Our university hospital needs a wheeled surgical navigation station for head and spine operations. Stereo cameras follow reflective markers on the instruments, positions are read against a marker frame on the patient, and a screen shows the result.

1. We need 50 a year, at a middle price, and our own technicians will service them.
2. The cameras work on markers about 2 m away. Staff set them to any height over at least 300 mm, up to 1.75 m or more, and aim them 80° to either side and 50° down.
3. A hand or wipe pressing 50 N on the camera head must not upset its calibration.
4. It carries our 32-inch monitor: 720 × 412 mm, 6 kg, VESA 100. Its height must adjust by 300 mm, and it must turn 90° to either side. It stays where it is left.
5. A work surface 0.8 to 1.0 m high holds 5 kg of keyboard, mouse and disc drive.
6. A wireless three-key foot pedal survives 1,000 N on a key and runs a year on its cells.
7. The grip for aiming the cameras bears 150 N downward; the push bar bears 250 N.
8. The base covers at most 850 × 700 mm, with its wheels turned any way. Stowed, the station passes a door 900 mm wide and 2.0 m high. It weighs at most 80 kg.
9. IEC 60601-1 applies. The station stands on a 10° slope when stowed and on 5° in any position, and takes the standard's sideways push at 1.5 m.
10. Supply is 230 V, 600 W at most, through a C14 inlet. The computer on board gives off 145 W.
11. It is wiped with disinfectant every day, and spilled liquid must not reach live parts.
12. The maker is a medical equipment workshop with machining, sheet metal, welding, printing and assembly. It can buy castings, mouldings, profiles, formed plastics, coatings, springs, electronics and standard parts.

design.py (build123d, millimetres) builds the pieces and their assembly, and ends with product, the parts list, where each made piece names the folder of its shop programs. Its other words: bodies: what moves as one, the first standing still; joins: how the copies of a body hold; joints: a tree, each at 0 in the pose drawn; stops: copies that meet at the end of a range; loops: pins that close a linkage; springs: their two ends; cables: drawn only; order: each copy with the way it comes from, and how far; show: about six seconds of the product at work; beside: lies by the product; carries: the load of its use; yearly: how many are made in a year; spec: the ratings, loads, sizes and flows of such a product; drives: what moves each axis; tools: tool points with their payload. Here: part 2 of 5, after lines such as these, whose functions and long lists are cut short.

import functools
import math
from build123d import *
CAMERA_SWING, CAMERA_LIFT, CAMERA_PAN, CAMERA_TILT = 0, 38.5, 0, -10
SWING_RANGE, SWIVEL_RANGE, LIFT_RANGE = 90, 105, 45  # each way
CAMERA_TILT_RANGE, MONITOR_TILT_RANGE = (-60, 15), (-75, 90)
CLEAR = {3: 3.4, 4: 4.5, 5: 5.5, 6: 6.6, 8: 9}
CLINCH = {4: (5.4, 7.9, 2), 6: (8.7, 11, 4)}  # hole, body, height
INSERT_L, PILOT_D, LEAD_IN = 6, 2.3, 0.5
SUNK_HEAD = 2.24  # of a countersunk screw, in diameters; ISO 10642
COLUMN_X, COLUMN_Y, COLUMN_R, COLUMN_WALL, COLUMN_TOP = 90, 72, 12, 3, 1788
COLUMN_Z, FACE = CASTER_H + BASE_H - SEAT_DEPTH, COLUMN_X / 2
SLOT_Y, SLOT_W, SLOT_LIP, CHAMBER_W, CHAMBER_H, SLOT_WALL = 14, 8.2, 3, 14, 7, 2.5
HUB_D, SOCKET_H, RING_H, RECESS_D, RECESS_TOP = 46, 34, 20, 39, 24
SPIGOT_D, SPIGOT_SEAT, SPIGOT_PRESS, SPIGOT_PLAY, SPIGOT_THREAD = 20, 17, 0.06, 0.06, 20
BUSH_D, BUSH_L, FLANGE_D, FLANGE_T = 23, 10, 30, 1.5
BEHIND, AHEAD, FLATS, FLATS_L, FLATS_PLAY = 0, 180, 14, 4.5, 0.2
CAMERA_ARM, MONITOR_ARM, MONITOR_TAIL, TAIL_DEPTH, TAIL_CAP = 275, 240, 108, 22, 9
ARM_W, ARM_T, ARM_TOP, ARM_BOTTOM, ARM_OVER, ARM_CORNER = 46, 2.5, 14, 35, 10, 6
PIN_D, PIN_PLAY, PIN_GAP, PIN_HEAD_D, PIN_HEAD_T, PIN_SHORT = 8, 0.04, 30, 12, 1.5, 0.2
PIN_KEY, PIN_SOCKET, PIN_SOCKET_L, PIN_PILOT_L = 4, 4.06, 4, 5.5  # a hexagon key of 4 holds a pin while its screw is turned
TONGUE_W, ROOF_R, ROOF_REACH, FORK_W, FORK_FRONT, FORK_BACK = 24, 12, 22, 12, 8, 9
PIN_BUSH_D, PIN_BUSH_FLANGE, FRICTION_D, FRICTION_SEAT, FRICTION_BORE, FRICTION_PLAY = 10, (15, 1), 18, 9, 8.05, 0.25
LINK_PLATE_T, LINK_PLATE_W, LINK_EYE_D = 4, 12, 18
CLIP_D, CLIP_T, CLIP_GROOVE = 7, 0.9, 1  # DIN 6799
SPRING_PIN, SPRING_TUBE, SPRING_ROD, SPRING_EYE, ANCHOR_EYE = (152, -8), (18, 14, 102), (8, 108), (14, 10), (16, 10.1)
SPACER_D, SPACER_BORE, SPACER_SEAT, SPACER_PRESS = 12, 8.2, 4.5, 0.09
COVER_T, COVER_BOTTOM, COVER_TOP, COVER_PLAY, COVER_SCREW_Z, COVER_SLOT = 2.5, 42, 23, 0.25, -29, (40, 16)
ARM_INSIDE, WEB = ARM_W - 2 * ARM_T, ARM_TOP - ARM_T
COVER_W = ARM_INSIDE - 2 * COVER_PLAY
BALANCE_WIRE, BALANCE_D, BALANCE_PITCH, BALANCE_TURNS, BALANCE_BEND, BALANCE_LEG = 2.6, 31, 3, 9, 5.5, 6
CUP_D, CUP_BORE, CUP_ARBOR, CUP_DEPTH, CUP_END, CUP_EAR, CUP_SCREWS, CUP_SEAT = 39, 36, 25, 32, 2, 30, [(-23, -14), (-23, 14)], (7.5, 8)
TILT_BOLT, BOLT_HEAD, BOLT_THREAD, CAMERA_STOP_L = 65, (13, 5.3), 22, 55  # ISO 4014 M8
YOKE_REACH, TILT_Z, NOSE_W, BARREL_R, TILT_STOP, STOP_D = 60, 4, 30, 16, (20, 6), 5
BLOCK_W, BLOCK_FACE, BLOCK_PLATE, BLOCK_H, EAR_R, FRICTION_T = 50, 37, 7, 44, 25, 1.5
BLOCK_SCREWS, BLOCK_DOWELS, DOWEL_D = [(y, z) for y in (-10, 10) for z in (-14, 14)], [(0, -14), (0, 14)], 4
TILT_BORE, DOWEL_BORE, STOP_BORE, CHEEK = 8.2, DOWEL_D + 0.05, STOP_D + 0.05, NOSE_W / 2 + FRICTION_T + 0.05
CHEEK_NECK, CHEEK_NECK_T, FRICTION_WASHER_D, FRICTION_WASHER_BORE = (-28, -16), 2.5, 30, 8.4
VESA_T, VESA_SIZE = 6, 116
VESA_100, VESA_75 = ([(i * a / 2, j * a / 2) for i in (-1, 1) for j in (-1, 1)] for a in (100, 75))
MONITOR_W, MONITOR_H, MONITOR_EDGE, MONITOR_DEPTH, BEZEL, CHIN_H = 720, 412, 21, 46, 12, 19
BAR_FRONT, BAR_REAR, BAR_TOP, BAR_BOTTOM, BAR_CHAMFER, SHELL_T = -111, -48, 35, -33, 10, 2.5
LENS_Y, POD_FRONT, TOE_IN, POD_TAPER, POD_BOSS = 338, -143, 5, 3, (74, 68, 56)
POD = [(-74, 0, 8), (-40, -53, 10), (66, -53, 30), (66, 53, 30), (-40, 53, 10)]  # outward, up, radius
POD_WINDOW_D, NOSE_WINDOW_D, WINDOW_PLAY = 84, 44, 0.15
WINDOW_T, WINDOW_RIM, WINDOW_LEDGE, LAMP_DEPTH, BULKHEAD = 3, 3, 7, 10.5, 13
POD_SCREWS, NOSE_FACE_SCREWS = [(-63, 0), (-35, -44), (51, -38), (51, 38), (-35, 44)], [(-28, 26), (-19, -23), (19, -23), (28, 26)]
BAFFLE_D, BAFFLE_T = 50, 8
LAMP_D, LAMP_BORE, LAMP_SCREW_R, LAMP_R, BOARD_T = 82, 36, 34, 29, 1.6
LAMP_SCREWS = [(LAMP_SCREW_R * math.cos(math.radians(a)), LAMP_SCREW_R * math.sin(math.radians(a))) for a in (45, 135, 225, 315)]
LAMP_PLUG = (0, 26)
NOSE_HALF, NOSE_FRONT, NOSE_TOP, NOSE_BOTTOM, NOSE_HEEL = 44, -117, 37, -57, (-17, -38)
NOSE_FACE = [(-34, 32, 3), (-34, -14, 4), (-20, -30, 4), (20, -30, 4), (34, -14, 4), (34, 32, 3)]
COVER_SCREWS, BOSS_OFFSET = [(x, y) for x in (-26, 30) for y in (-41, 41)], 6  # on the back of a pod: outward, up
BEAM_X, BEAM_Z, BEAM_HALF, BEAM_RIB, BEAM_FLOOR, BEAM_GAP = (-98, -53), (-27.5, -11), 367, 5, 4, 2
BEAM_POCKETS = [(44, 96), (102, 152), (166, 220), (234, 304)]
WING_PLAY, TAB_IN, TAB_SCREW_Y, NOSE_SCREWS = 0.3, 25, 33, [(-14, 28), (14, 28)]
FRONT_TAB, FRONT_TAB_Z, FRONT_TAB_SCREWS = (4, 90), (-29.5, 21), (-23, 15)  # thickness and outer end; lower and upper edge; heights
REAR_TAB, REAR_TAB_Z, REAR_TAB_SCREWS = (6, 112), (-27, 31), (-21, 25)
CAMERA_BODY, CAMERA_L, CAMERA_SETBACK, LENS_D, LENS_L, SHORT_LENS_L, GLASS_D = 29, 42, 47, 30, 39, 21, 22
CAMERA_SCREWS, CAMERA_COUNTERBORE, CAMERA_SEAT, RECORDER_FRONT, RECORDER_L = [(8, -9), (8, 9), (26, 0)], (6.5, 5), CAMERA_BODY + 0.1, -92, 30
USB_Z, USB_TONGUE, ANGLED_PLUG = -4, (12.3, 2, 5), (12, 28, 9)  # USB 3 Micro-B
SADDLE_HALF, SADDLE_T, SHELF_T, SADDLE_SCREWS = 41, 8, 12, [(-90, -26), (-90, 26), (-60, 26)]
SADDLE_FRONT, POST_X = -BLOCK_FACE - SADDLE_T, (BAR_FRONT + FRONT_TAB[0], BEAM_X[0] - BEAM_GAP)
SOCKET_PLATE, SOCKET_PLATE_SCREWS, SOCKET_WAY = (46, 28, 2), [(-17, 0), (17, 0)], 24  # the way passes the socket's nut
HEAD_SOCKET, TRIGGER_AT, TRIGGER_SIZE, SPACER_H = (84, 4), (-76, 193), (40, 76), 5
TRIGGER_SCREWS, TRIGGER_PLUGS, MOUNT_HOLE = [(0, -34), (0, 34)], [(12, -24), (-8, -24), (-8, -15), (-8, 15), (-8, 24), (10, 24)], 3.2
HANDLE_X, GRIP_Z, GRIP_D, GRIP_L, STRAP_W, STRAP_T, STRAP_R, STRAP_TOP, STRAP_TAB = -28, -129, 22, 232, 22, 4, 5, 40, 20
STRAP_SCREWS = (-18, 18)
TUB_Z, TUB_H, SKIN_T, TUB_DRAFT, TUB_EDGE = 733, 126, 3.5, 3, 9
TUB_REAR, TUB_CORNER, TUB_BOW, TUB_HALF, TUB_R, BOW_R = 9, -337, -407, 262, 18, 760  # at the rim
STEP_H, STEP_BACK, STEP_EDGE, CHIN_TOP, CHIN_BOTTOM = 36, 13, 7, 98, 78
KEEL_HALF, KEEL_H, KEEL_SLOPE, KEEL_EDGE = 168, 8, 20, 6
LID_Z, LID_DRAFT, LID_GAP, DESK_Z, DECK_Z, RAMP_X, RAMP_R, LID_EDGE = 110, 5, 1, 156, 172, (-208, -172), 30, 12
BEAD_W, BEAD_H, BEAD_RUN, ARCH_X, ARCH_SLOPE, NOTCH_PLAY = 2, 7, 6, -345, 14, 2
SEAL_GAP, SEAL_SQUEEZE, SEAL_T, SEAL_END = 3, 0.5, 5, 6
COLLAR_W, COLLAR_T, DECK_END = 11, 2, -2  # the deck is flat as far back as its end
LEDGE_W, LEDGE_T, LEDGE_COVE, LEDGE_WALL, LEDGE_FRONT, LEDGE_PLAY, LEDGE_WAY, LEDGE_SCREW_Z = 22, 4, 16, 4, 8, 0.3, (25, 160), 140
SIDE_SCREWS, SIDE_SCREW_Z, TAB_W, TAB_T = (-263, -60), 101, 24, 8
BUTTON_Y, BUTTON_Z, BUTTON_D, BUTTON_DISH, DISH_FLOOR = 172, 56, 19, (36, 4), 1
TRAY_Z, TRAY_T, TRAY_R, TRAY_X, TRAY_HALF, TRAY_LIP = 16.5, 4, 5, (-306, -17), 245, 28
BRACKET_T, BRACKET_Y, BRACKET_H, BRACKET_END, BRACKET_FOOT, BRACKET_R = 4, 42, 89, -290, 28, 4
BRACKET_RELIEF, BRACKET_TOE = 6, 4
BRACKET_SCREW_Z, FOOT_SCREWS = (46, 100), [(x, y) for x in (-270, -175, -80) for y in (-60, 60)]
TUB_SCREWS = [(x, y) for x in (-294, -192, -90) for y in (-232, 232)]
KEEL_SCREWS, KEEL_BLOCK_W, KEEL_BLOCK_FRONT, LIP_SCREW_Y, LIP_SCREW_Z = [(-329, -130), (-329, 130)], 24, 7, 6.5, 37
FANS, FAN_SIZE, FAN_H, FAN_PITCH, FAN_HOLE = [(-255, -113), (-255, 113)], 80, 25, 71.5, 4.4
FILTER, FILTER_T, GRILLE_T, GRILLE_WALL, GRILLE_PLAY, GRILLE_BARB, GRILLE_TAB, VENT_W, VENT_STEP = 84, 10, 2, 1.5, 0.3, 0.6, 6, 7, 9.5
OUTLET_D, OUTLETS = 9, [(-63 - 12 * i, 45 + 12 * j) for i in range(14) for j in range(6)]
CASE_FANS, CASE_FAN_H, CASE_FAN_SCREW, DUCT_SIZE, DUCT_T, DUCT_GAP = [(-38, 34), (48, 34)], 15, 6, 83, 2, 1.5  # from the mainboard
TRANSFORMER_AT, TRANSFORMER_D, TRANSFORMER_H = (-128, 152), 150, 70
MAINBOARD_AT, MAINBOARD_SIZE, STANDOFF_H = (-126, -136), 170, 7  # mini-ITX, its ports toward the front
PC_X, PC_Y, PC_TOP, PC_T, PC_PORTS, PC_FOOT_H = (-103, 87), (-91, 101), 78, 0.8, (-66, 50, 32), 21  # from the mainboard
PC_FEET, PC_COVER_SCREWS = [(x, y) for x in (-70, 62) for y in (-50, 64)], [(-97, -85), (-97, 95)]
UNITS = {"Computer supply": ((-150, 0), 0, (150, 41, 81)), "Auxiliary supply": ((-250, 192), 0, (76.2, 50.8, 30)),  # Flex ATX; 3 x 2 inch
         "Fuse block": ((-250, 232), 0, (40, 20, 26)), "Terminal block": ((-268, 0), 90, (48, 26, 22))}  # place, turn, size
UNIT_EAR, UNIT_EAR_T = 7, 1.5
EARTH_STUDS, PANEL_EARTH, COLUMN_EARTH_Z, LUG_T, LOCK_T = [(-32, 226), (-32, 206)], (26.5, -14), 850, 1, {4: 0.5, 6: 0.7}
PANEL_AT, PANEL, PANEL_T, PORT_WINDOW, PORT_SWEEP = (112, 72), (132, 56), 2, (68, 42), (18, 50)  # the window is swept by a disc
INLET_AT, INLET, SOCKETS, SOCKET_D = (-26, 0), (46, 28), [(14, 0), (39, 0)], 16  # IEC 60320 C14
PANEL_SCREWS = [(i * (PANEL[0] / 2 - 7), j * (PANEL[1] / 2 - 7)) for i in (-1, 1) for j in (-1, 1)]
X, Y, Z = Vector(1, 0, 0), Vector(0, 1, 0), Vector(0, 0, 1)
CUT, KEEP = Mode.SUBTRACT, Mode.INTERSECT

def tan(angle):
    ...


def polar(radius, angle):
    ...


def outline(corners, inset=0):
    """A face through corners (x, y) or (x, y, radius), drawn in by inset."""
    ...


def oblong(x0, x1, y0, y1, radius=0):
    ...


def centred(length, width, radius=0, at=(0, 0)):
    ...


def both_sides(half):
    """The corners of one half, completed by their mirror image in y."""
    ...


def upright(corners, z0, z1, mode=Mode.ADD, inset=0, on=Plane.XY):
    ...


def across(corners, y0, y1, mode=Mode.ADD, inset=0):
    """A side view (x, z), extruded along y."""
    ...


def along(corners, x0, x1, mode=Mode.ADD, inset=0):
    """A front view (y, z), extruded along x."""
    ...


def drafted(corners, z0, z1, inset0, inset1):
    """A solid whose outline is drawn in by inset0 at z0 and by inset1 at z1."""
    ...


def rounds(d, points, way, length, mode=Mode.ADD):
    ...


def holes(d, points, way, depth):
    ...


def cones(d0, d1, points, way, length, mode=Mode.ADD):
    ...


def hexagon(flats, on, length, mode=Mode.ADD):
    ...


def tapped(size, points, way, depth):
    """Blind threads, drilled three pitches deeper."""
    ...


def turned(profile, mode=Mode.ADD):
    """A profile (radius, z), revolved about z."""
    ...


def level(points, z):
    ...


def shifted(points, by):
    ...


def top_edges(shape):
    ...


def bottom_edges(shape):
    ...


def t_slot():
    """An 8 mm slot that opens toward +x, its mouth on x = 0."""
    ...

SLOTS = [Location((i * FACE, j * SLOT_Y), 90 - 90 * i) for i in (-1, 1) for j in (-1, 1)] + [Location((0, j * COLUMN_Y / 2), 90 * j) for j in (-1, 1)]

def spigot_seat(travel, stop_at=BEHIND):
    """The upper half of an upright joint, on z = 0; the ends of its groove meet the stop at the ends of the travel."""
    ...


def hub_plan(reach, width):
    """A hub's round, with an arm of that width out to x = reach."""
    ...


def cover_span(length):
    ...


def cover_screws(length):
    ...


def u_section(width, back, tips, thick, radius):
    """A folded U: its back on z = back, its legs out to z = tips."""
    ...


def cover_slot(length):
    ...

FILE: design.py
def arm_cover(length):
    """Closes the channel from below and carries the cables; it is as thick as an M3 nut."""
    with BuildPart() as part:
        along(u_section(COVER_W, -COVER_BOTTOM, -COVER_TOP, COVER_T, COVER_T), *cover_span(length))
        upright(centred(*COVER_SLOT, COVER_SLOT[1] / 2, (cover_slot(length), 0)), -COVER_BOTTOM, 0, CUT)
        holes(3, [(x, -ARM_W, z) for x, z in cover_screws(length)], Y, 2 * ARM_W)
    return part.part


def make_camera_arm_cover():
    return arm_cover(CAMERA_ARM)


def make_monitor_arm_cover():
    return arm_cover(MONITOR_ARM)


def link_plate(length):
    with BuildPart() as part:
        with BuildSketch() as plan:
            with Locations((-length / 2, 0)):
                Rectangle(length, LINK_PLATE_W)
            with Locations((0, 0), (-length, 0)):
                Circle(LINK_EYE_D / 2)
            fillet(plan.vertices().filter_by(lambda v: abs(abs(v.Y) - LINK_PLATE_W / 2) < 0.01), 8)
        extrude(amount=LINK_PLATE_T)
        holes(PIN_BUSH_D, [(0, 0, 0), (-length, 0, 0)], Z, LINK_PLATE_T)
    return part.part


def make_camera_link_plate():
    return link_plate(CAMERA_ARM)


def make_monitor_link_plate():
    return link_plate(MONITOR_ARM)


PIN_R = (PIN_D - PIN_PLAY) / 2
LINK_Y = TONGUE_W / 2 + PIN_BUSH_FLANGE[1]
LINK_SPAN = 2 * (LINK_Y + LINK_PLATE_T) + 0.6
ARM_PIN_L, ANCHOR_PIN_L, LINK_PIN_L, ARM_PIN_THREAD = ARM_W - 2 * FRICTION_PLAY - PIN_SHORT, ARM_W + 0.4, LINK_SPAN + 2.4, 12


def pin_profile(length):
    return [(0, PIN_HEAD_T), (PIN_HEAD_D / 2 - LEAD_IN, PIN_HEAD_T), (PIN_HEAD_D / 2, PIN_HEAD_T - LEAD_IN), (PIN_HEAD_D / 2, 0), (PIN_R, 0), (PIN_R, LEAD_IN - length), (PIN_R - LEAD_IN, -length), (0, -length)]


def tapped_pin(length):
    with BuildPart() as part:
        turned(pin_profile(length))
        tapped(5, [(0, 0, -length)], Z, ARM_PIN_THREAD)
        holes(PIN_KEY, [(0, 0, PIN_HEAD_T)], -Z, PIN_PILOT_L)
        hexagon(PIN_SOCKET, Plane.XY.offset(PIN_HEAD_T), -PIN_SOCKET_L, CUT)
    return part.part


def make_arm_pin():
    """Ends short of the far wall, so that its screw draws both walls onto the friction bushes."""
    return tapped_pin(ARM_PIN_L)


def make_anchor_pin():
    """Its screw seats on the pin's end, so that the gas spring's eye stays free."""
    return tapped_pin(ANCHOR_PIN_L)


def make_link_pin():
    with BuildPart() as part:
        turned(pin_profile(LINK_PIN_L))
        turned(oblong(CLIP_D / 2, PIN_D, -LINK_SPAN - CLIP_GROOVE, -LINK_SPAN), CUT)
    return part.part


FRICTION_FLANGE = (ARM_INSIDE - TONGUE_W) / 2 - FRICTION_PLAY
SPACER_L = (ARM_INSIDE - SPRING_EYE[1]) / 2 - 0.3


def friction_bush_profile():
    seat = PIN_BUSH_D / 2 + 0.03
    return [(0, FRICTION_FLANGE), (FRICTION_D / 2 - LEAD_IN, FRICTION_FLANGE), (FRICTION_D / 2, FRICTION_FLANGE - LEAD_IN), (FRICTION_D / 2, 0), (seat, 0), (seat, 1 - FRICTION_SEAT), (seat - 0.3, -FRICTION_SEAT), (0, -FRICTION_SEAT)]


def make_friction_bush():
    with BuildPart() as part:
        turned(friction_bush_profile())
        holes(FRICTION_BORE, [(0, 0, FRICTION_FLANGE)], -Z, FRICTION_FLANGE + FRICTION_SEAT)
    return part.part


def spring_spacer_profile():
    seat = (ANCHOR_EYE[1] + SPACER_PRESS) / 2
    return [(0, SPACER_L), (SPACER_D / 2, SPACER_L), (SPACER_D / 2, 0), (seat, 0), (seat, 1 - SPACER_SEAT), (seat - 0.3, -SPACER_SEAT), (0, -SPACER_SEAT)]


def make_spring_spacer():
    """Pressed into the gas spring's eye, it is its bush and keeps it in the middle of the channel."""
    with BuildPart() as part:
        turned(spring_spacer_profile())
        holes(SPACER_BORE, [(0, 0, SPACER_L)], -Z, SPACER_L + SPACER_SEAT)
    return part.part


# ---------------------------------------------------------------- tilt joints
def make_yoke():
    with BuildPart() as part:
        with BuildSketch(Plane.XZ) as side:
            add(outline(oblong(-YOKE_REACH, HUB_D, 0, RING_H)))
            with Locations((-YOKE_REACH, TILT_Z)):
                Circle(BARREL_R)
            fillet(side.vertices().filter_by(lambda v: abs(v.Y) < 0.01 and v.X < 0), 6.5)
        extrude(amount=HUB_D, both=True)
        extrude(hub_plan(-90, NOSE_W), 50, both=True, mode=KEEP)
        spigot_seat(SWIVEL_RANGE, AHEAD)
        holes(TILT_BORE, [(-YOKE_REACH, -NOSE_W / 2, TILT_Z)], Y, NOSE_W)
        holes(STOP_BORE, [(TILT_STOP[0] - YOKE_REACH, -NOSE_W / 2, TILT_STOP[1] + TILT_Z)], Y, NOSE_W)
    return part.part


STOP_REST = math.degrees(math.atan2(TILT_STOP[1], TILT_STOP[0]))


def tilt_block(travel):
    """A fork round the yoke; the sector cut from its cheeks meets the yoke's stop pin at both ends of the travel.
    The cheek under the disc spring is necked, so that 35 N take up the fork's play."""
    with BuildSketch() as sector:
        ends = [STOP_REST + angle for angle in travel]
        Polygon((0, 0), *[polar(2 * EAR_R, ends[0] + (ends[1] - ends[0]) * k / 4) for k in range(5)], align=None)
        for angle in ends:
            with Locations(polar(EAR_R, angle)):
                Rectangle(2 * EAR_R, STOP_D, rotation=angle)
        Circle(BARREL_R, mode=CUT)
        fillet(sector.vertices().filter_by(lambda v: abs(math.hypot(v.X, v.Y) - BARREL_R) < 0.01), 2)
    with BuildPart() as part:
        with BuildSketch(Plane.XZ) as side:
            add(outline(oblong(-BLOCK_FACE, 0, -BLOCK_H / 2, BLOCK_H / 2)))
            Circle(EAR_R)
            fillet(side.vertices().filter_by(lambda v: -BLOCK_FACE < v.X < 0 and abs(v.Y) > 1), 6.5)
            add(sector.sketch, mode=CUT)
        extrude(amount=BLOCK_W / 2, both=True)
        upright(oblong(BLOCK_PLATE - BLOCK_FACE, 2 * EAR_R, -CHEEK, CHEEK), -2 * EAR_R, 2 * EAR_R, CUT)
        across(oblong(*CHEEK_NECK, -2 * EAR_R, 2 * EAR_R), -BLOCK_W / 2, -CHEEK - CHEEK_NECK_T, CUT)
        holes(TILT_BORE, [(0, -BLOCK_W / 2, 0)], Y, BLOCK_W)
        holes(CLEAR[5], [(-BLOCK_FACE, y, z) for y, z in BLOCK_SCREWS], X, BLOCK_PLATE)
    return part.part


def make_camera_tilt_block():
    with BuildPart() as part:
        add(tilt_block(CAMERA_TILT_RANGE))
        holes(DOWEL_BORE, [(-BLOCK_FACE, y, z) for y, z in BLOCK_DOWELS], X, BLOCK_PLATE)
        holes(4, [(x, BLOCK_W / 2, z) for x, z in CUP_SCREWS], -Y, BLOCK_W / 2 - CHEEK)
    return part.part


def make_monitor_tilt_block():
    return tilt_block(MONITOR_TILT_RANGE)


LEG_BEND = math.degrees(math.acos(BALANCE_BEND / (BALANCE_D / 2 + BALANCE_BEND)))
LEG_START = (BALANCE_D / 2 + BALANCE_BEND) * math.sin(math.radians(LEG_BEND))
PIN_LEG = STOP_REST + CAMERA_TILT - math.degrees(math.asin((STOP_D + BALANCE_WIRE) / 2 / math.hypot(*TILT_STOP)))
COIL_START = PIN_LEG + 90 - LEG_BEND
COIL_SWEEP = 360 * BALANCE_TURNS + 90 + LEG_BEND - COIL_START
COIL_L = BALANCE_PITCH * COIL_SWEEP / 360
BALANCE_TIPS = [(*polar(LEG_START + BALANCE_LEG, -angle), BALANCE_WIRE / 2 + z) for angle, z in ((PIN_LEG, 0), (180, COIL_L))]


def make_balance_spring():
    """Wound left-handed, so that the sinking head winds it tighter. One leg lies under the yoke's stop pin, the other in the cup."""
    with BuildPart() as part:
        with BuildLine() as wire:
            coil = Helix(BALANCE_PITCH, COIL_L, BALANCE_D / 2, (0, 0, BALANCE_WIRE / 2), lefthand=True, mode=Mode.PRIVATE).rotate(Axis.Z, -COIL_START)
            add(coil)
            for at, ahead in ((coil @ 0, 1), (coil @ 1, -1)):
                out, (cos, sin) = Vector(at.X, at.Y).normalized(), polar(1, LEG_BEND)
                run = Z.cross(out) * ahead
                knee = at + (run * sin + out * (1 - cos)) * BALANCE_BEND
                TangentArc(at, knee, tangent=run)
                Line(knee, knee + (run * cos + out * sin) * BALANCE_LEG)
        path = wire.wire()
        with BuildSketch(Plane(path @ 0, z_dir=path % 0)):
            Circle(BALANCE_WIRE / 2)
        sweep(path=path)
    return part.part


def make_spring_cup():
    """Cover and arbor of the balance spring; it holds one of its legs, and the tilt bolt's head."""
    half, wire, tip = CUP_D / 2, BALANCE_WIRE / 2, -LEG_START - BALANCE_LEG - 1
    with BuildPart() as part:
        upright([(-CUP_EAR, -half, 5), (half, -half, half), (half, half, half), (-CUP_EAR, half, 5)], 0, CUP_DEPTH + CUP_END)
        chamfer(top_edges(part), 1)
        holes(CUP_BORE, [(0, 0, 0)], Z, CUP_DEPTH)
        upright([(tip, wire + 0.4), (0, wire + 0.4), (0, -8), (4.5 - LEG_START, -8), (-LEG_START, -wire), (tip, -wire)], 0, CUP_DEPTH, CUT)
        upright(oblong(8, CUP_D, -half, half), 0, CAMERA_STOP_L - BLOCK_W + 1, CUT)
        rounds(CUP_ARBOR, [(0, 0, 0)], Z, CUP_DEPTH)
        hexagon(BOLT_HEAD[0] + 0.4, Plane.XY, BOLT_HEAD[1] + 0.5, CUT)
        holes(CLEAR[4], level(CUP_SCREWS, 0), Z, CUP_SEAT[1])
        holes(CUP_SEAT[0], level(CUP_SCREWS, CUP_SEAT[1]), Z, CUP_DEPTH)
    return part.part


def friction_washer_profile():
    rim, bore = FRICTION_WASHER_D / 2, FRICTION_WASHER_BORE / 2
    return [(bore, FRICTION_T), (rim - LEAD_IN, FRICTION_T), (rim, FRICTION_T - LEAD_IN), (rim, 0), (bore, 0)]


def make_friction_washer():
    with BuildPart() as part:
        turned(friction_washer_profile())
    return part.part


def make_vesa_plate():  # VESA 100 and VESA 75
    with BuildPart() as part:
        upright(centred(VESA_SIZE, VESA_SIZE, 8), 0, VESA_T)
        holes(CLEAR[4], level(VESA_100 + VESA_75, 0), Z, VESA_T)
        holes(5, level(BLOCK_SCREWS, 0), Z, VESA_T)
    return part.part


# ---------------------------------------------------------------- bought parts of the arms
def make_bush():
    with BuildPart() as part:
        turned([(SPIGOT_D / 2, FLANGE_T), (FLANGE_D / 2, FLANGE_T), (FLANGE_D / 2, 0), (BUSH_D / 2, 0), (BUSH_D / 2, -BUSH_L), (SPIGOT_D / 2, -BUSH_L)])
    return part.part


def make_pin_bush():
    d, t = PIN_BUSH_FLANGE
    with BuildPart() as part:
        turned([(PIN_D / 2 + 0.01, t), (d / 2, t), (d / 2, 0), (PIN_BUSH_D / 2, 0), (PIN_BUSH_D / 2, -LINK_PLATE_T), (PIN_D / 2 + 0.01, -LINK_PLATE_T)])
    return part.part


def disc_spring(outer, bore, thick, high):
    """DIN 2093, as fitted: its rim on z = 0, its crown on z = high. Nested springs are drawn as one"""
    with BuildPart() as part:
        turned([(outer / 2, 0), (outer / 2, thick), (bore / 2 + 1, high), (bore / 2, high), (bore / 2, high - thick), (outer / 2 - 1, 0)])
    return part.part


def make_spring_rod():
    with BuildPart() as part:
        rounds(SPRING_EYE[0], [(0, -SPRING_EYE[1] / 2, 0)], Y, SPRING_EYE[1])
        rounds(SPRING_ROD[0], [(0, 0, 0)], -X, SPRING_ROD[1])
        holes(PIN_D + 0.1, [(0, -10, 0)], Y, 20)
    return part.part


def make_spring_tube():
    d, start, end = SPRING_TUBE
    with BuildPart() as part:
        rounds(d, [(start, 0, 0)], X, end - start)
        fillet(part.edges().filter_by(GeomType.CIRCLE), 2)
        rounds(ANCHOR_EYE[0], [(0, -SPRING_EYE[1] / 2, 0)], Y, SPRING_EYE[1])
        rounds(9, [(0, 0, 0)], X, start)
        holes(SPRING_ROD[0] + 0.1, [(end, 0, 0)], -X, end - start - 4)
        holes(ANCHOR_EYE[1], [(0, -10, 0)], Y, 20)
    return part.part


def make_clamp_lever():
    with BuildPart() as part:
        turned([(0, -20), (4, -20), (4, 0), (7, 0), (7, 7), (8.5, 8), (8.5, 24, 3), (0, 24)])
        across([(0, 11), (0, 22), (44, 50, 4), (50, 43, 3)], -4.5, 4.5)
    return part.part


LEVER_THREAD = 16


def make_tilt_lever():
    with BuildPart() as part:
        turned([(0, 0), (7, 0), (7, 7), (8.5, 8), (8.5, 24, 3), (0, 24)])
        across([(0, 12), (0, 22), (42, 36, 3), (44, 29, 3)], -4.5, 4.5)
        holes(8, [(0, 0, 0)], Z, LEVER_THREAD)
    return part.part


def make_monitor():
    """Its VESA 100 face is on x = 0."""
    back = MONITOR_EDGE - MONITOR_DEPTH
    with BuildPart() as part:
        along(centred(MONITOR_W, MONITOR_H, 3), -MONITOR_DEPTH, back)
        loft([Plane.YZ.offset(x) * outline(centred(w, h, 30)) for x, w, h in ((back, 520, 280), (0, 420, 250))], ruled=True)
        along(oblong(-MONITOR_W / 2 + BEZEL, MONITOR_W / 2 - BEZEL, -MONITOR_H / 2 + CHIN_H + 2, MONITOR_H / 2 - BEZEL), -MONITOR_DEPTH, 2 - MONITOR_DEPTH, CUT)
        along(oblong(-MONITOR_W, MONITOR_W, -MONITOR_H, -MONITOR_H / 2 + CHIN_H), -MONITOR_DEPTH, 2 - MONITOR_DEPTH, CUT)
        along(oblong(-170, -70, -150, -100), back, 0, CUT)
        holes(4, [(0, y, z) for y, z in VESA_100], -X, 10)
    return part.part


def make_monitor_screen():
    with BuildPart() as part:
        along(oblong(-MONITOR_W / 2 + BEZEL, MONITOR_W / 2 - BEZEL, -MONITOR_H / 2 + CHIN_H + 2, MONITOR_H / 2 - BEZEL), 0.5 - MONITOR_DEPTH, 2 - MONITOR_DEPTH, inset=1.2)
    return part.part


def make_monitor_trim():
    with BuildPart() as part:
        along(oblong(-MONITOR_W / 2, MONITOR_W / 2, -MONITOR_H / 2, -MONITOR_H / 2 + CHIN_H, 2), -MONITOR_DEPTH - 0.5, 2 - MONITOR_DEPTH)
        rounds(8, [(-MONITOR_DEPTH - 0.5, 2 * BEZEL - MONITOR_W / 2, (CHIN_H - MONITOR_H) / 2)], -X, 1)  # the power button
    return part.part


# ---------------------------------------------------------------- camera head
def pod_plane(side):
    """The front of a pod, toed in; its z looks ahead and its y is up."""
    ahead = Vector(-1, -side * tan(TOE_IN), 0).normalized()
    return Plane((POD_FRONT, side * LENS_Y, 0), x_dir=Z.cross(ahead), z_dir=ahead)


def camera_place(side):
    """A camera's lens mount; side 0 is the recording camera."""
    if not side:
        return Pos(RECORDER_FRONT, 0, 0)
    return Location(pod_plane(side).offset(-CAMERA_SETBACK).origin, side * TOE_IN)


def bar_section():
    return [(BAR_FRONT, BAR_BOTTOM, 4), (BAR_FRONT, BAR_TOP - BAR_CHAMFER, 6), (BAR_FRONT + 2 * BAR_CHAMFER, BAR_TOP, 8), (BAR_REAR, BAR_TOP, 3), (BAR_REAR, BAR_BOTTOM, 3)]


def pod_rear(x, inset):
    return Plane((x, -LENS_Y, 0), x_dir=-Y, z_dir=-X) * outline(POD, inset)


def pod_back(side):
    """The back of a pod; its z looks rearward and its x outward."""
    return Plane((BAR_REAR, side * LENS_Y, 0), x_dir=Y * side, z_dir=X)


def boss_plan():
    return centred(*POD_BOSS[:2], 22, (BOSS_OFFSET, 0))


def wing_body(inset):
    """The near half of the bar with its pod, from the nose outward; drawn in by inset it is the room inside."""
    with BuildPart() as part:
        front = pod_plane(-1).offset(-(BULKHEAD + inset) * bool(inset)) * outline(POD, inset + 0.5 * bool(inset))
        loft([front, pod_rear(BAR_REAR - inset, POD_TAPER + inset)], ruled=True)
        across(bar_section(), -LENS_Y + 20, -NOSE_HALF - WING_PLAY, inset=inset)
    return part.part


def head_way():
    """The notch in the nose's sides, for beam, cables and the wings' tabs; open behind, so that the nose slides on from the front."""
    (floor, low), high = FRONT_TAB_Z, REAR_TAB_Z[1]
    return [(BAR_FRONT, floor), (BAR_FRONT, low), (POST_X[1], low), (BAR_FRONT + 3 * BAR_CHAMFER, high), (0, high), (0, floor)]


def tab_screws(x, heights, sides=(-1, 1)):
    return [(x, side * TAB_SCREW_Y, z) for side in sides for z in heights]


@functools.cache
def make_right_wing():
    """A closed tube whose front and back walls end in tabs, which are screwed to the saddle.
    It stays 2 or more clear of the optical beam and the lens, and touches neither under 90 N on the pod, whichever way they push."""
    front, back, pad = pod_plane(-1), pod_back(-1), SADDLE_FRONT - REAR_TAB[0]
    with BuildPart() as part:
        add(wing_body(0))
        add(wing_body(SHELL_T), mode=CUT)
        seats = [back.from_local_coords(p) for p in COVER_SCREWS]
        rounds(8.4, seats, -X, 12)
        holes(PILOT_D, seats, -X, 10)
        upright(boss_plan(), -SHELL_T, 0, CUT, SHELL_T, back)
        upright(POD, -WINDOW_T, 1, CUT, WINDOW_RIM - 0.3, front)
        upright(POD, -BULKHEAD, 0, CUT, WINDOW_LEDGE, front)
        bosses = [front.from_local_coords((x, y, -LAMP_DEPTH)) for x, y in LAMP_SCREWS]
        rounds(7, bosses, -front.z_dir, 9)
        holes(PILOT_D, bosses, -front.z_dir, 9)
        holes(LAMP_BORE, [front.origin], -front.z_dir, BULKHEAD + 4)
        holes(20, [front.from_local_coords(LAMP_PLUG)], -front.z_dir, BULKHEAD + 4)
        seats = [front.from_local_coords((x, y, -WINDOW_T)) for x, y in POD_SCREWS]
        rounds(7, seats, -front.z_dir, BULKHEAD - WINDOW_T + 1)
        holes(PILOT_D, seats, -front.z_dir, 8)
        (low, high), sunk = FRONT_TAB_Z, SUNK_HEAD * 4
        across([(BAR_FRONT, low, 1), (POST_X[0], low), (POST_X[0], high), (BAR_FRONT, high, 1)], -FRONT_TAB[1], -TAB_IN)
        holes(CLEAR[4], tab_screws(BAR_FRONT, FRONT_TAB_SCREWS, [-1]), X, FRONT_TAB[0])
        cones(sunk, CLEAR[4], tab_screws(BAR_FRONT, FRONT_TAB_SCREWS, [-1]), X, (sunk - CLEAR[4]) / 2, CUT)
        along(oblong(-REAR_TAB[1], -TAB_IN, *REAR_TAB_Z, 2), pad, SADDLE_FRONT)
        holes(5, tab_screws(pad, REAR_TAB_SCREWS, [-1]), X, REAR_TAB[0])
        along(oblong(-NOSE_HALF - WING_PLAY, -SADDLE_HALF, low, REAR_TAB_Z[1]), pad, -BLOCK_FACE)  # it stops against the saddle, and closes the nose's notch
        holes(SOCKET_WAY, [(pad, -HEAD_SOCKET[0], HEAD_SOCKET[1])], X, REAR_TAB[0])
        holes(PILOT_D, [(pad, -y, z) for y, z in shifted(SOCKET_PLATE_SCREWS, HEAD_SOCKET)], X, REAR_TAB[0])
    return part.part


def make_left_wing():
    with BuildPart() as part:
        add(make_right_wing().mirror(Plane.XZ))
    return part.part


def make_pod_cover():
    """The boss behind a pod, which takes the camera's plugs."""
    with BuildPart() as part:
        upright(POD, 0, SHELL_T, inset=POD_TAPER + SHELL_T)
        for inset, mode in ((0, Mode.ADD), (SHELL_T, CUT)):
            with BuildPart(mode=mode) as boss:
                loft([Pos(0, 0, z) * outline(boss_plan(), inset + taper) for z, taper in ((0, 0), (POD_BOSS[2] - inset, 2))], ruled=True)
                fillet(top_edges(boss), 8 - inset)
        holes(CLEAR[3], level(COVER_SCREWS, 0), Z, SHELL_T)
    return part.part


def make_socket_plate():
    with BuildPart() as part:
        upright(centred(*SOCKET_PLATE[:2], 4), 0, SOCKET_PLATE[2])
        holes(SOCKET_D, [(0, 0, 0)], Z, SOCKET_PLATE[2])
        holes(CLEAR[3], level(SOCKET_PLATE_SCREWS, 0), Z, SOCKET_PLATE[2])
    return part.part


def make_nose():
    """A cap over the middle of the head, which hides the wings' screws; it is open behind, where the saddle closes it."""
    heel_x, heel_z = NOSE_HEEL
    with BuildPart() as part:
        across([(NOSE_FRONT, NOSE_BOTTOM), (NOSE_FRONT, NOSE_TOP), (-BLOCK_FACE, NOSE_TOP), (-BLOCK_FACE, heel_z, 4), (heel_x, heel_z, 4), (heel_x, NOSE_BOTTOM)], -NOSE_HALF, NOSE_HALF)
        fillet(part.edges().group_by(Axis.X)[0], 2.5)
        along(oblong(-NOSE_HALF, NOSE_HALF, NOSE_BOTTOM, NOSE_TOP), NOSE_FRONT + WINDOW_T + 2, 0, CUT, SHELL_T)
        across(head_way(), -NOSE_HALF, NOSE_HALF, CUT, -WING_PLAY)
        for y, z in NOSE_SCREWS:  # these blocks stop against the saddle
            along(centred(14, 14, 1, (y, z)), SADDLE_FRONT - 12, SADDLE_FRONT)
            holes(5, [(SADDLE_FRONT, y, z)], -X, INSERT_L + 1.5)
        along(NOSE_FACE, NOSE_FRONT, NOSE_FRONT + WINDOW_T, CUT, -0.3)
        seats = [(NOSE_FRONT + WINDOW_T, y, z) for y, z in NOSE_FACE_SCREWS]
        rounds(7, seats, X, 9)
        holes(PILOT_D, seats, X, 8)
        holes(LENS_D + 6, [(NOSE_FRONT, 0, 0)], X, 10)
        holes(CLEAR[5], [(HANDLE_X, y, NOSE_BOTTOM) for y in STRAP_SCREWS], Z, SHELL_T)
    return part.part


def make_pod_face():
    with BuildPart() as part:
        upright(POD, 0, WINDOW_T, inset=WINDOW_RIM)
        holes(POD_WINDOW_D, [(0, 0, 0)], Z, WINDOW_T)
        holes(CLEAR[3], level(POD_SCREWS, 0), Z, WINDOW_T)
    return part.part


def window(d):
    with BuildPart() as part:
        rounds(d - WINDOW_PLAY, [(0, 0, 0)], Z, WINDOW_T)
    return part.part


def make_pod_window():
    """Clear glass, as the lens has its own infrared filter; it closes the pod, and can be wiped with alcohol."""
    return window(POD_WINDOW_D)


def make_lens_baffle():
    """Squeezed between lamp board and window, it keeps the lamps' glare out of the lens."""
    return ring(BAFFLE_D, LAMP_BORE, BAFFLE_T)


def make_nose_face():
    with BuildPart() as part:
        upright(NOSE_FACE, 0, WINDOW_T)
        holes(NOSE_WINDOW_D, [(0, 0, 0)], Z, WINDOW_T)
        holes(CLEAR[3], level(NOSE_FACE_SCREWS, 0), Z, WINDOW_T)
    return part.part


def make_nose_window():
    return window(NOSE_WINDOW_D)


def camera_screws(side):
    return [tuple((camera_place(side) * Pos(x, y)).position)[:2] for x, y in CAMERA_SCREWS]

def make_optical_beam():
    (front, rear), (bottom, top) = BEAM_X, BEAM_Z
    with BuildPart() as part:
        upright(oblong(front, rear, -BEAM_HALF, BEAM_HALF, 4), bottom, top)
        for side in (-1, 0, 1):
            upright(centred(200, CAMERA_SEAT), -CAMERA_BODY / 2, 0, CUT, on=Plane(camera_place(side)))
            holes(CLEAR[3], level(camera_screws(side), bottom), Z, top - bottom)
            holes(CAMERA_COUNTERBORE[0], level(camera_screws(side), bottom), Z, CAMERA_COUNTERBORE[1])
        for side in (-1, 1):
            for a, b in BEAM_POCKETS:
                upright(oblong(front + BEAM_RIB, rear - BEAM_RIB, side * a, side * b, 7), bottom + BEAM_FLOOR, top, CUT)
        holes(3, level(both_sides(shifted(TRIGGER_SCREWS, TRIGGER_AT)), bottom), Z, top - bottom)
        holes(5, level(SADDLE_SCREWS, bottom), Z, top - bottom)
    return part.part


def make_saddle():  # carries the beam on three screws, and apart from it the wings, the nose and the handle
    back, front, floor, top = -BLOCK_FACE, SADDLE_FRONT, NOSE_BOTTOM + SHELL_T, NOSE_TOP - SHELL_T - 0.5
    shelf, post_top, heel_x, heel_z = BEAM_Z[0], FRONT_TAB_Z[1], NOSE_HEEL[0] - 1, NOSE_HEEL[1] - 3
    with BuildPart() as part:
        across([(back, top), (front, top), (front, shelf), (POST_X[1], shelf), (POST_X[1], post_top), (POST_X[0], post_top), (POST_X[0], shelf - SHELF_T, 1),
                (front, shelf - SHELF_T, 5.5), (front, floor, 1), (heel_x, floor, 1), (heel_x, heel_z, 1), (back, heel_z, 5.5)], -SADDLE_HALF, SADDLE_HALF)
        along(oblong(-TAB_IN, TAB_IN, shelf, post_top), *POST_X, CUT)
        holes(4, tab_screws(POST_X[0], FRONT_TAB_SCREWS), X, POST_X[1] - POST_X[0])
        holes(CLEAR[4], tab_screws(back, REAR_TAB_SCREWS), -X, SADDLE_T)
        holes(5, [(back, y, z) for y, z in BLOCK_SCREWS], -X, SADDLE_T)
        holes(DOWEL_D, [(back, y, z) for y, z in BLOCK_DOWELS], -X, SADDLE_T)
        holes(CLEAR[4], [(back, y, z) for y, z in NOSE_SCREWS], -X, SADDLE_T)
        holes(CLEAR[5], level(SADDLE_SCREWS, shelf), -Z, SHELF_T)
        holes(5, [(HANDLE_X, y, floor) for y in STRAP_SCREWS], Z, heel_z - floor + 1)
    return part.part


def strap_line():
    """The middle of the handle strap's thickness, one half: top, knee, tab."""
    top, tab = NOSE_BOTTOM - STRAP_T / 2, GRIP_L / 2 + STRAP_T / 2
    return [(0, top), (STRAP_TOP, top), (tab, GRIP_Z + STRAP_TAB), (tab, GRIP_Z - GRIP_D / 2)]


def make_handle_strap():
    half = [Vector(p) for p in strap_line()[1:]]
    line = [Vector(-p.X, p.Y) for p in reversed(half)] + half
    with BuildPart() as part:
        with BuildSketch(Plane.YZ):
            with BuildLine():
                FilletPolyline(*line, radius=STRAP_R + STRAP_T / 2)
                offset(amount=STRAP_T / 2, side=Side.BOTH)
            make_face()
        extrude(amount=STRAP_W / 2, both=True)
        across([(-STRAP_W / 2, 0), (-STRAP_W / 2, GRIP_Z - GRIP_D / 2, STRAP_W / 2), (STRAP_W / 2, GRIP_Z - GRIP_D / 2, STRAP_W / 2), (STRAP_W / 2, 0)], -GRIP_L, GRIP_L, KEEP)
        holes(CLEAR[5], [(0, y, NOSE_BOTTOM) for y in STRAP_SCREWS], -Z, STRAP_T)
        holes(CLEAR[5], [(0, -GRIP_L, GRIP_Z)], Y, 2 * GRIP_L)
    return part.part


GRIP_THREAD = 14


def make_grip():
    with BuildPart() as part:
        Cylinder(GRIP_D / 2, GRIP_L)
        chamfer(part.edges().filter_by(GeomType.CIRCLE), LEAD_IN)
        for side in (-1, 1):
            tapped(5, [(0, 0, side * GRIP_L / 2)], Z * -side, GRIP_THREAD)
    return part.part


def make_lamp_board():
    with BuildPart() as part:
        add(ring(LAMP_D, LAMP_BORE, BOARD_T))
        holes(MOUNT_HOLE, level(LAMP_SCREWS, 0), Z, BOARD_T)
    return part.part


def make_trigger_board():
    with BuildPart() as part:
        upright(centred(*TRIGGER_SIZE), 0, BOARD_T)
        holes(MOUNT_HOLE, level(TRIGGER_SCREWS, 0), Z, BOARD_T)
    return part.part


def make_usb_hub():
    with BuildPart() as part:
        add(make_trigger_board())
        for x, end, high in ((-11, 1, 15), (11, 1, 7), (11, -1, 7)):  # the sockets look along the wing
            upright(centred(14, 16, 0, (x, end * (TRIGGER_SIZE[1] / 2 - 8))), BOARD_T, BOARD_T + high)
    return part.part


def make_camera(length):
    """A 29 mm industrial camera; its C-mount face is on x = 0."""
    with BuildPart() as part:
        along(centred(CAMERA_BODY, CAMERA_BODY, 2), 0, length)
        holes(25.4, [(0, 0, 0)], X, 5)
        holes(3, level(CAMERA_SCREWS, -CAMERA_BODY / 2), Z, 5)
        along(centred(*USB_TONGUE[:2], 0, (0, USB_Z)), length - USB_TONGUE[2], length, CUT)
    return part.part


def make_angled_plug():
    with BuildPart() as part:
        along(centred(*USB_TONGUE[:2]), -USB_TONGUE[2], 0)
        along(centred(*ANGLED_PLUG[1:], 2), 0, ANGLED_PLUG[0])
    return part.part


def lens(length):
    with BuildPart() as part:
        turned([(GLASS_D / 2, -4), (12.7, -4), (12.7, 0), (14, 0), (14, 6), (LENS_D / 2, 7), (LENS_D / 2, length), (LENS_D / 2 - 2, length), (GLASS_D / 2, length - 2)])
        add(lens_glass(length), mode=CUT)
    return part.part


def lens_glass(length):
    with BuildPart() as part:
        turned([(0, length - 7), (GLASS_D / 2 + 1, length - 7), (GLASS_D / 2 + 1, length - 4), (GLASS_D / 2, length - 4), (GLASS_D / 2, length - 3), (GLASS_D / 4, length - 1.5), (0, length - 1)])
    return part.part


# ---------------------------------------------------------------- housing
def housing_plan(back=0):
    """The tub at its rim, with its bowed front; back sets the front back."""
    return both_sides([(TUB_BOW + back, 0, BOW_R), (TUB_CORNER + back, TUB_HALF, TUB_R), (TUB_REAR, TUB_HALF, TUB_R)])


def tub_inset(z):
    return (TUB_H - z) * tan(TUB_DRAFT)


def lid_inset(z):
    return (z - TUB_H) * tan(LID_DRAFT) - SKIN_T - LID_GAP


@functools.cache
def tub_body(inset=0, top=TUB_H):
    """The tub's outside; drawn in by its wall it is the room inside."""
    def storey(z0, back, edge):
        with BuildPart() as solid:
            add(drafted(housing_plan(back), z0 + inset, top, tub_inset(z0 + inset) + inset, tub_inset(top) + inset))
            fillet(bottom_edges(solid), edge - inset)
        return solid.part

    with BuildPart() as chin:
        add(storey(0, 0, TUB_EDGE))
        wide, high = CHIN_TOP + 0.4 * (CHIN_TOP - CHIN_BOTTOM), 1.4 * STEP_H
        along([(-CHIN_BOTTOM, 0), (CHIN_BOTTOM, 0), (wide, high), (-wide, high)], TUB_BOW, TUB_CORNER, KEEP, inset)
        cheeks = chin.faces().filter_by(lambda f: abs(f.normal_at().Y) > 0.8)
        fillet(cheeks.edges().filter_by(lambda e: e.center().X < TUB_CORNER - inset - 1 and e.center().Z < high - inset - 1), STEP_EDGE - inset)
    with BuildPart() as keel:
        add(storey(0, STEP_BACK, TUB_EDGE))
        wide = KEEL_HALF + STEP_H * tan(KEEL_SLOPE)
        along([(-KEEL_HALF, 0), (KEEL_HALF, 0), (wide, STEP_H), (-wide, STEP_H)], TUB_BOW, 2 * TUB_REAR, KEEP, inset)
        cheeks = keel.faces().filter_by(lambda f: abs(f.normal_at().Y) > 0.8)
        fillet(cheeks.edges().filter_by(lambda e: e.center().Z < STEP_H - inset - 1), KEEL_EDGE - inset)
    with BuildPart() as part:
        add([storey(KEEL_H, STEP_BACK, TUB_EDGE), storey(STEP_H, 0, STEP_EDGE), keel.part, chin.part])
    return part.part


def column_notch(play, radius):
    return oblong(-FACE - play, 2 * FACE, -COLUMN_Y / 2 - play, COLUMN_Y / 2 + play, radius)


TUB_NOTCH, LID_NOTCH = column_notch(NOTCH_PLAY, 5), column_notch(SEAL_GAP, COLUMN_R + SEAL_GAP)


def rear_wall():
    """The outside of the tub's rear wall, at the middle of the port panel."""
    return Plane((TUB_REAR - tub_inset(PANEL_AT[1]), *PANEL_AT), x_dir=Y, z_dir=Vector(1, 0, -tan(TUB_DRAFT)))


def side_wall(x, side):
    """The outside of the tub's side wall, at a screw of the lid."""
    return Plane((x, side * (TUB_HALF - tub_inset(SIDE_SCREW_Z)), SIDE_SCREW_Z), x_dir=X * -side, z_dir=Vector(0, side, -tan(TUB_DRAFT)))


def button_wall():
    """The outside of the tub's bowed front, at the power button."""
    slope = math.atan2(TUB_CORNER - TUB_BOW, TUB_HALF)
    radius = BOW_R - tub_inset(BUTTON_Z)
    out = Vector(-math.sqrt(radius**2 - BUTTON_Y**2), BUTTON_Y, 0)
    return Plane(Vector(TUB_BOW + BOW_R / math.cos(slope), 0, BUTTON_Z) + out, z_dir=out.normalized() - Z * tan(TUB_DRAFT))


def grille_openings():
    side = FILTER + 2 * (GRILLE_WALL + GRILLE_PLAY)
    return [centred(side, side, 5, at) for at in FANS]


def outlets():
    return [rear_wall().from_local_coords(p) for p in shifted(OUTLETS, (-PANEL_AT[0], -PANEL_AT[1]))]


def make_tub():
    with BuildPart() as part:
        add(tub_body())
        add(tub_body(SKIN_T, TUB_H + 1), mode=CUT)
        upright(TUB_NOTCH, -1, TUB_H + 1, CUT)
        for opening in grille_openings():
            upright(opening, -1, SKIN_T + 1, CUT)
        holes(CLEAR[4], level(TUB_SCREWS, KEEL_H - 1) + level(KEEL_SCREWS, -1), Z, SKIN_T + 2)
        for wall, d in [(side_wall(x, side), CLEAR[4]) for x in SIDE_SCREWS for side in (-1, 1)] + [(button_wall(), BUTTON_D)]:
            holes(d, [wall.offset(2).origin], -wall.z_dir, SKIN_T + 4)
        rear = rear_wall()
        (run, high), (x, disc) = PORT_WINDOW, PORT_SWEEP
        upright(centred(disc, run + disc, disc / 2, (x, PANEL_AT[0])), PANEL_AT[1] - high / 2, PANEL_AT[1] + high / 2, CUT)
        holes(CLEAR[4], [rear.from_local_coords((*p, 1)) for p in PANEL_SCREWS], -rear.z_dir, SKIN_T + 2)
        holes(OUTLET_D, [p + rear.z_dir for p in outlets()], -rear.z_dir, SKIN_T + 2)
    return part.part


@functools.cache
def lid_body(inset=0, bottom=LID_Z):
    """The lid's outside: a desk in front, a ramp, a higher deck behind, and a bead round its edge."""
    with BuildPart() as bead:
        knee = LID_Z + BEAD_H - inset / 4
        rim, top = lid_inset(knee) - BEAD_W + inset, knee + 2 * BEAD_RUN
        add(drafted(housing_plan(), bottom, knee, lid_inset(bottom) - BEAD_W + inset, rim))
        add(drafted(housing_plan(), knee, top, rim, lid_inset(top) + BEAD_W + inset))
    with BuildPart() as part:
        add(drafted(housing_plan(), bottom, DECK_Z + 5, lid_inset(bottom) + inset, lid_inset(DECK_Z + 5) + inset))
        across([(2 * TUB_BOW, DESK_Z), (RAMP_X[0], DESK_Z, RAMP_R), (RAMP_X[1], DECK_Z, RAMP_R), (100, DECK_Z), (100, 0), (2 * TUB_BOW, 0)], -2 * TUB_HALF, 2 * TUB_HALF, KEEP, inset)
        roof_faces = part.faces().filter_by(lambda f: f.normal_at().Z > 0.7)
        fillet([e for e in roof_faces.edges() if sum(e in f.edges() for f in roof_faces) == 1], LID_EDGE - inset)
        add(bead.part)
    return part.part


def make_lid():
    with BuildPart() as part:
        add(lid_body())
        add(lid_body(SKIN_T, LID_Z - 1), mode=CUT)
        upright(LID_NOTCH, 0, DECK_Z + 1, CUT)
        across([(ARCH_X + 20, LID_Z - 20 * tan(ARCH_SLOPE)), (ARCH_X - 80, LID_Z + 80 * tan(ARCH_SLOPE)), (ARCH_X - 80, 0)], -2 * TUB_HALF, 2 * TUB_HALF, CUT)
    return part.part


def make_column_seal():
    """Fills the gap between column and lid, and with its tongues the column's slots, so that spills stay outside."""
    with BuildPart() as part:
        with BuildSketch():
            add(outline(centred(COLUMN_X, COLUMN_Y, COLUMN_R), -SEAL_GAP - SEAL_SQUEEZE))
            add(outline(oblong(SEAL_END, COLUMN_X, -COLUMN_Y, COLUMN_Y)), mode=CUT)
            RectangleRounded(COLUMN_X, COLUMN_Y, COLUMN_R, mode=CUT)
            with Locations(*[slot for slot in SLOTS if slot.position.X < SEAL_END]):
                add(outline(t_slot()))
        extrude(amount=SEAL_T)
    return part.part


def make_column_collar():
    """Bonded onto the seal, it laps 8 mm over the lid, and sheds spills onto the deck."""
    with BuildPart() as part:
        with BuildSketch():
            add(outline(centred(COLUMN_X, COLUMN_Y, COLUMN_R), -COLLAR_W))
            add(outline(oblong(DECK_END, COLUMN_X, -COLUMN_Y, COLUMN_Y)), mode=CUT)
            RectangleRounded(COLUMN_X, COLUMN_Y, COLUMN_R, mode=CUT)
        extrude(amount=COLLAR_T)
    return part.part


def make_lid_ledge():
    """Stands on the housing's brackets and is screwed to the column's sides; it carries the lid's notch and the seal."""
    foot, top, side, ear = TRAY_TOP + BRACKET_H, DECK_Z - SKIN_T, COLUMN_Y / 2, 6
    column, wall = centred(COLUMN_X, COLUMN_Y, COLUMN_R), centred(COLUMN_X + 2 * LEDGE_FRONT, COLUMN_Y + 2 * LEDGE_WALL, 3)
    low, high = LEDGE_SCREW_Z - 8, LEDGE_SCREW_Z + 8
    with BuildPart() as part:
        upright(wall, foot, top)
        loft([Pos(0, 0, top - LEDGE_T - LEDGE_COVE) * outline(wall), Pos(0, 0, top - LEDGE_T) * outline(column, -LEDGE_W)], ruled=True)
        upright(column, top - LEDGE_T, top, inset=-LEDGE_W)
        across([(DECK_END, foot), (DECK_END, low - 8), (ear, low), (ear, high), (DECK_END, top - 2), (DECK_END, top), (COLUMN_X, top), (COLUMN_X, foot)], -COLUMN_X, COLUMN_X, CUT)
        upright(column, foot, top, CUT, -LEDGE_PLAY)
        upright(column, DECK_Z - SEAL_T, top, CUT, -SEAL_GAP - SEAL_SQUEEZE - LEDGE_PLAY)
        along(oblong(-LEDGE_WAY[0], LEDGE_WAY[0], foot - 10, LEDGE_WAY[1], 3), -COLUMN_X, 0, CUT)
        for hand in (-1, 1):
            across(oblong(-2 * ear, ear, low, high), *sorted((hand * side, hand * (side + LEDGE_WALL))))
        holes(CLEAR[6], [(0, -COLUMN_Y, LEDGE_SCREW_Z)], Y, 2 * COLUMN_Y)
    return part.part


def make_button_dish():  # a formed wall can't be dished, so the dish is a ring under the button's head
    rim, high = BUTTON_DISH[0] / 2, BUTTON_DISH[1]
    with BuildPart() as part:
        turned([(BUTTON_D / 2 + 0.2, 0), (rim, 0), (rim - 1, high, 1), (rim - 3, high, 1), (rim - 6, DISH_FLOOR), (BUTTON_D / 2 + 0.2, DISH_FLOOR)])
    return part.part


def make_lid_tab():
    """Bonded inside the lid, it sits on the tub's rim and takes a side screw. Its x is the cart's y."""
    low, high = SIDE_SCREW_Z - 9, DESK_Z - LID_EDGE - 2
    tub, lid = (lambda z: TUB_HALF - tub_inset(z) - SKIN_T), (lambda z: TUB_HALF - lid_inset(z) - SKIN_T)
    back = tub(low) - TAB_T
    wall = Plane((TUB_HALF - tub_inset(SIDE_SCREW_Z), 0, SIDE_SCREW_Z), z_dir=Vector(1, 0, -tan(TUB_DRAFT))).offset(-SKIN_T)
    with BuildPart() as part:
        across([(back, low, 2), (tub(low) - 2, low), (tub(low + 3), low + 3), (tub(TUB_H), TUB_H), (lid(TUB_H), TUB_H), (lid(high), high), (back, high, 2)], -TAB_W / 2, TAB_W / 2)
        holes(5, [wall.origin], -wall.z_dir, 2 * TAB_T)
    return part.part


TRAY_TOP, LIP_X = TRAY_Z + TRAY_T, TRAY_X[0] - TRAY_R - TRAY_T
LIP_SCREWS = [y + side * LIP_SCREW_Y for _, y in KEEL_SCREWS for side in (-1, 1)]
FAN_SCREWS = [(i * FAN_PITCH / 2, j * FAN_PITCH / 2) for i in (-1, 1) for j in (-1, 1)]
CASE_FAN_SCREWS = [p for fan in CASE_FANS for p in shifted(FAN_SCREWS, fan)]


def unit_screws(size):
    return [(side * (size[0] / 2 + UNIT_EAR), 0) for side in (-1, 1)]


def on_plan(frame, points):
    return [tuple((frame * Pos(*p)).position)[:2] for p in points]


COMPUTER = Location(MAINBOARD_AT, 180)
UNIT_SCREWS = [p for at, turn, size in UNITS.values() for p in on_plan(Location(at, turn), unit_screws(size))]
TRAY_NUTS = UNIT_SCREWS + on_plan(COMPUTER, PC_FEET) + [p for fan in FANS for p in shifted(FAN_SCREWS, fan)]


def tray_holes():
    """Diameter and places of each kind of hole in the tray's floor."""
    return [(CLINCH[6][0], FOOT_SCREWS + [TRANSFORMER_AT]), (CLINCH[4][0], TUB_SCREWS + TRAY_NUTS), (4, EARTH_STUDS), (FAN_SIZE - 6, FANS)]


def tray_notch():
    return oblong(-FACE - NOTCH_PLAY, 0, -COLUMN_Y / 2 - NOTCH_PLAY, COLUMN_Y / 2 + NOTCH_PLAY, 2)


def make_tray():
    with BuildPart() as part:
        across(shifted(u_section(TRAY_X[1] - TRAY_X[0] + 2 * (TRAY_T + TRAY_R), 0, TRAY_LIP, TRAY_T, TRAY_R), (sum(TRAY_X) / 2, 0)), -TRAY_HALF, TRAY_HALF)
        upright(tray_notch(), 0, TRAY_LIP, CUT)
        for d, points in tray_holes():
            holes(d, level(points, 0), Z, TRAY_T)
        holes(CLEAR[4], [(LIP_X, y, LIP_SCREW_Z - TRAY_Z) for y in LIP_SCREWS], X, TRAY_T)
    return part.part


def make_keel_block():
    """Screwed to the tray's front lip, it takes a screw of the keel, whose axis is its origin."""
    back, top = LIP_X - KEEL_SCREWS[0][0], TRAY_Z + TRAY_LIP
    with BuildPart() as part:
        across([(-KEEL_BLOCK_FRONT, SKIN_T, 2), (back, SKIN_T), (back, top), (back - INSERT_L - 4, top, 2), (-KEEL_BLOCK_FRONT, TRAY_TOP, 2)], -KEEL_BLOCK_W / 2, KEEL_BLOCK_W / 2)
        holes(5, [(0, 0, SKIN_T)], Z, 14)
        holes(5, [(back, side * LIP_SCREW_Y, LIP_SCREW_Z) for side in (-1, 1)], -X, INSERT_L + 1.5)
    return part.part


def bracket_web():
    """The upright of a housing bracket, seen from the side, between its two bends."""
    rear, low = -FACE - BRACKET_T - BRACKET_R, BRACKET_T + BRACKET_R
    return [(rear, BRACKET_H), (rear - 25, BRACKET_H, 5), (BRACKET_END, 28, 5), (BRACKET_END, low), (rear - BRACKET_RELIEF, low), (rear - BRACKET_RELIEF, low + BRACKET_RELIEF, 3), (rear, low + BRACKET_RELIEF)]


def make_left_bracket():
    t, r, y = BRACKET_T, BRACKET_R, BRACKET_Y
    rear, low = -FACE - t - r, t + r
    with BuildPart() as part:
        across(bracket_web(), y - t, y)
        upright([(rear, y), (-FACE, y, r + t), (-FACE, BRACKET_TOE), (-FACE - t, BRACKET_TOE), (-FACE - t, y - t, r), (rear, y - t)], low + BRACKET_RELIEF, BRACKET_H)
        along([(y - t, low), (y - t, 0, r + t), (y + BRACKET_FOOT, 0), (y + BRACKET_FOOT, t), (y, t, r), (y, low)], BRACKET_END, rear - BRACKET_RELIEF)
        holes(CLEAR[6], [(-FACE, SLOT_Y, z - TRAY_TOP) for z in BRACKET_SCREW_Z], -X, t)
        holes(CLEAR[6], level([p for p in FOOT_SCREWS if p[1] > 0], 0), Z, t)
    return part.part


def make_right_bracket():
    with BuildPart() as part:
        add(make_left_bracket().mirror(Plane.XZ))
    return part.part


def make_port_panel():
    with BuildPart() as part:
        upright(centred(*PANEL, 4), 0, PANEL_T)
        upright(centred(*INLET, 1, INLET_AT), 0, PANEL_T, CUT)
        holes(SOCKET_D, level(SOCKETS, 0), Z, PANEL_T)
        holes(CLEAR[4], level(PANEL_SCREWS, 0), Z, PANEL_T)
        holes(4, [(*PANEL_EARTH, 0)], Z, PANEL_T)
    return part.part


def make_air_filter():
    with BuildPart() as part:
        upright(centred(FILTER, FILTER, 3.2), 0, FILTER_T)
    return part.part


def make_air_duct():
    """Leads the computer's warm air to the tub's outlets. The case fans' screws hold it, and it straddles the tray's lip."""
    case, lip = MAINBOARD_AT[0] - PC_X[0], TRAY_X[1] + TRAY_R
    fans = [(MAINBOARD_AT[1] - y, TRAY_TOP + PC_FOOT_H + STANDOFF_H + z) for y, z in CASE_FANS]
    (left, z), (right, _) = fans
    wall = [(TUB_REAR - tub_inset(high) - SKIN_T - DUCT_GAP, high) for high in (0, 2 * TUB_H)]
    with BuildPart() as part:
        along(centred(left - right + DUCT_SIZE, DUCT_SIZE, 3, ((left + right) / 2, z)), case, TUB_REAR, inset=-DUCT_T)
        across([(case, 0), *wall, (case, 2 * TUB_H)], -TUB_HALF, 0, KEEP)
        for fan in fans:
            along(centred(DUCT_SIZE, DUCT_SIZE, 3, fan), case + DUCT_T, TUB_REAR, CUT)
            holes(FAN_SIZE - 4, [(case, *fan)], X, DUCT_T)
            holes(CASE_FAN_SCREW, [(case, *p) for p in shifted(FAN_SCREWS, fan)], X, DUCT_T)
        across(oblong(lip - 0.5, lip + TRAY_T + 0.5, 0, TRAY_Z + TRAY_LIP + 0.5), -TUB_HALF, 0, CUT)
    return part.part
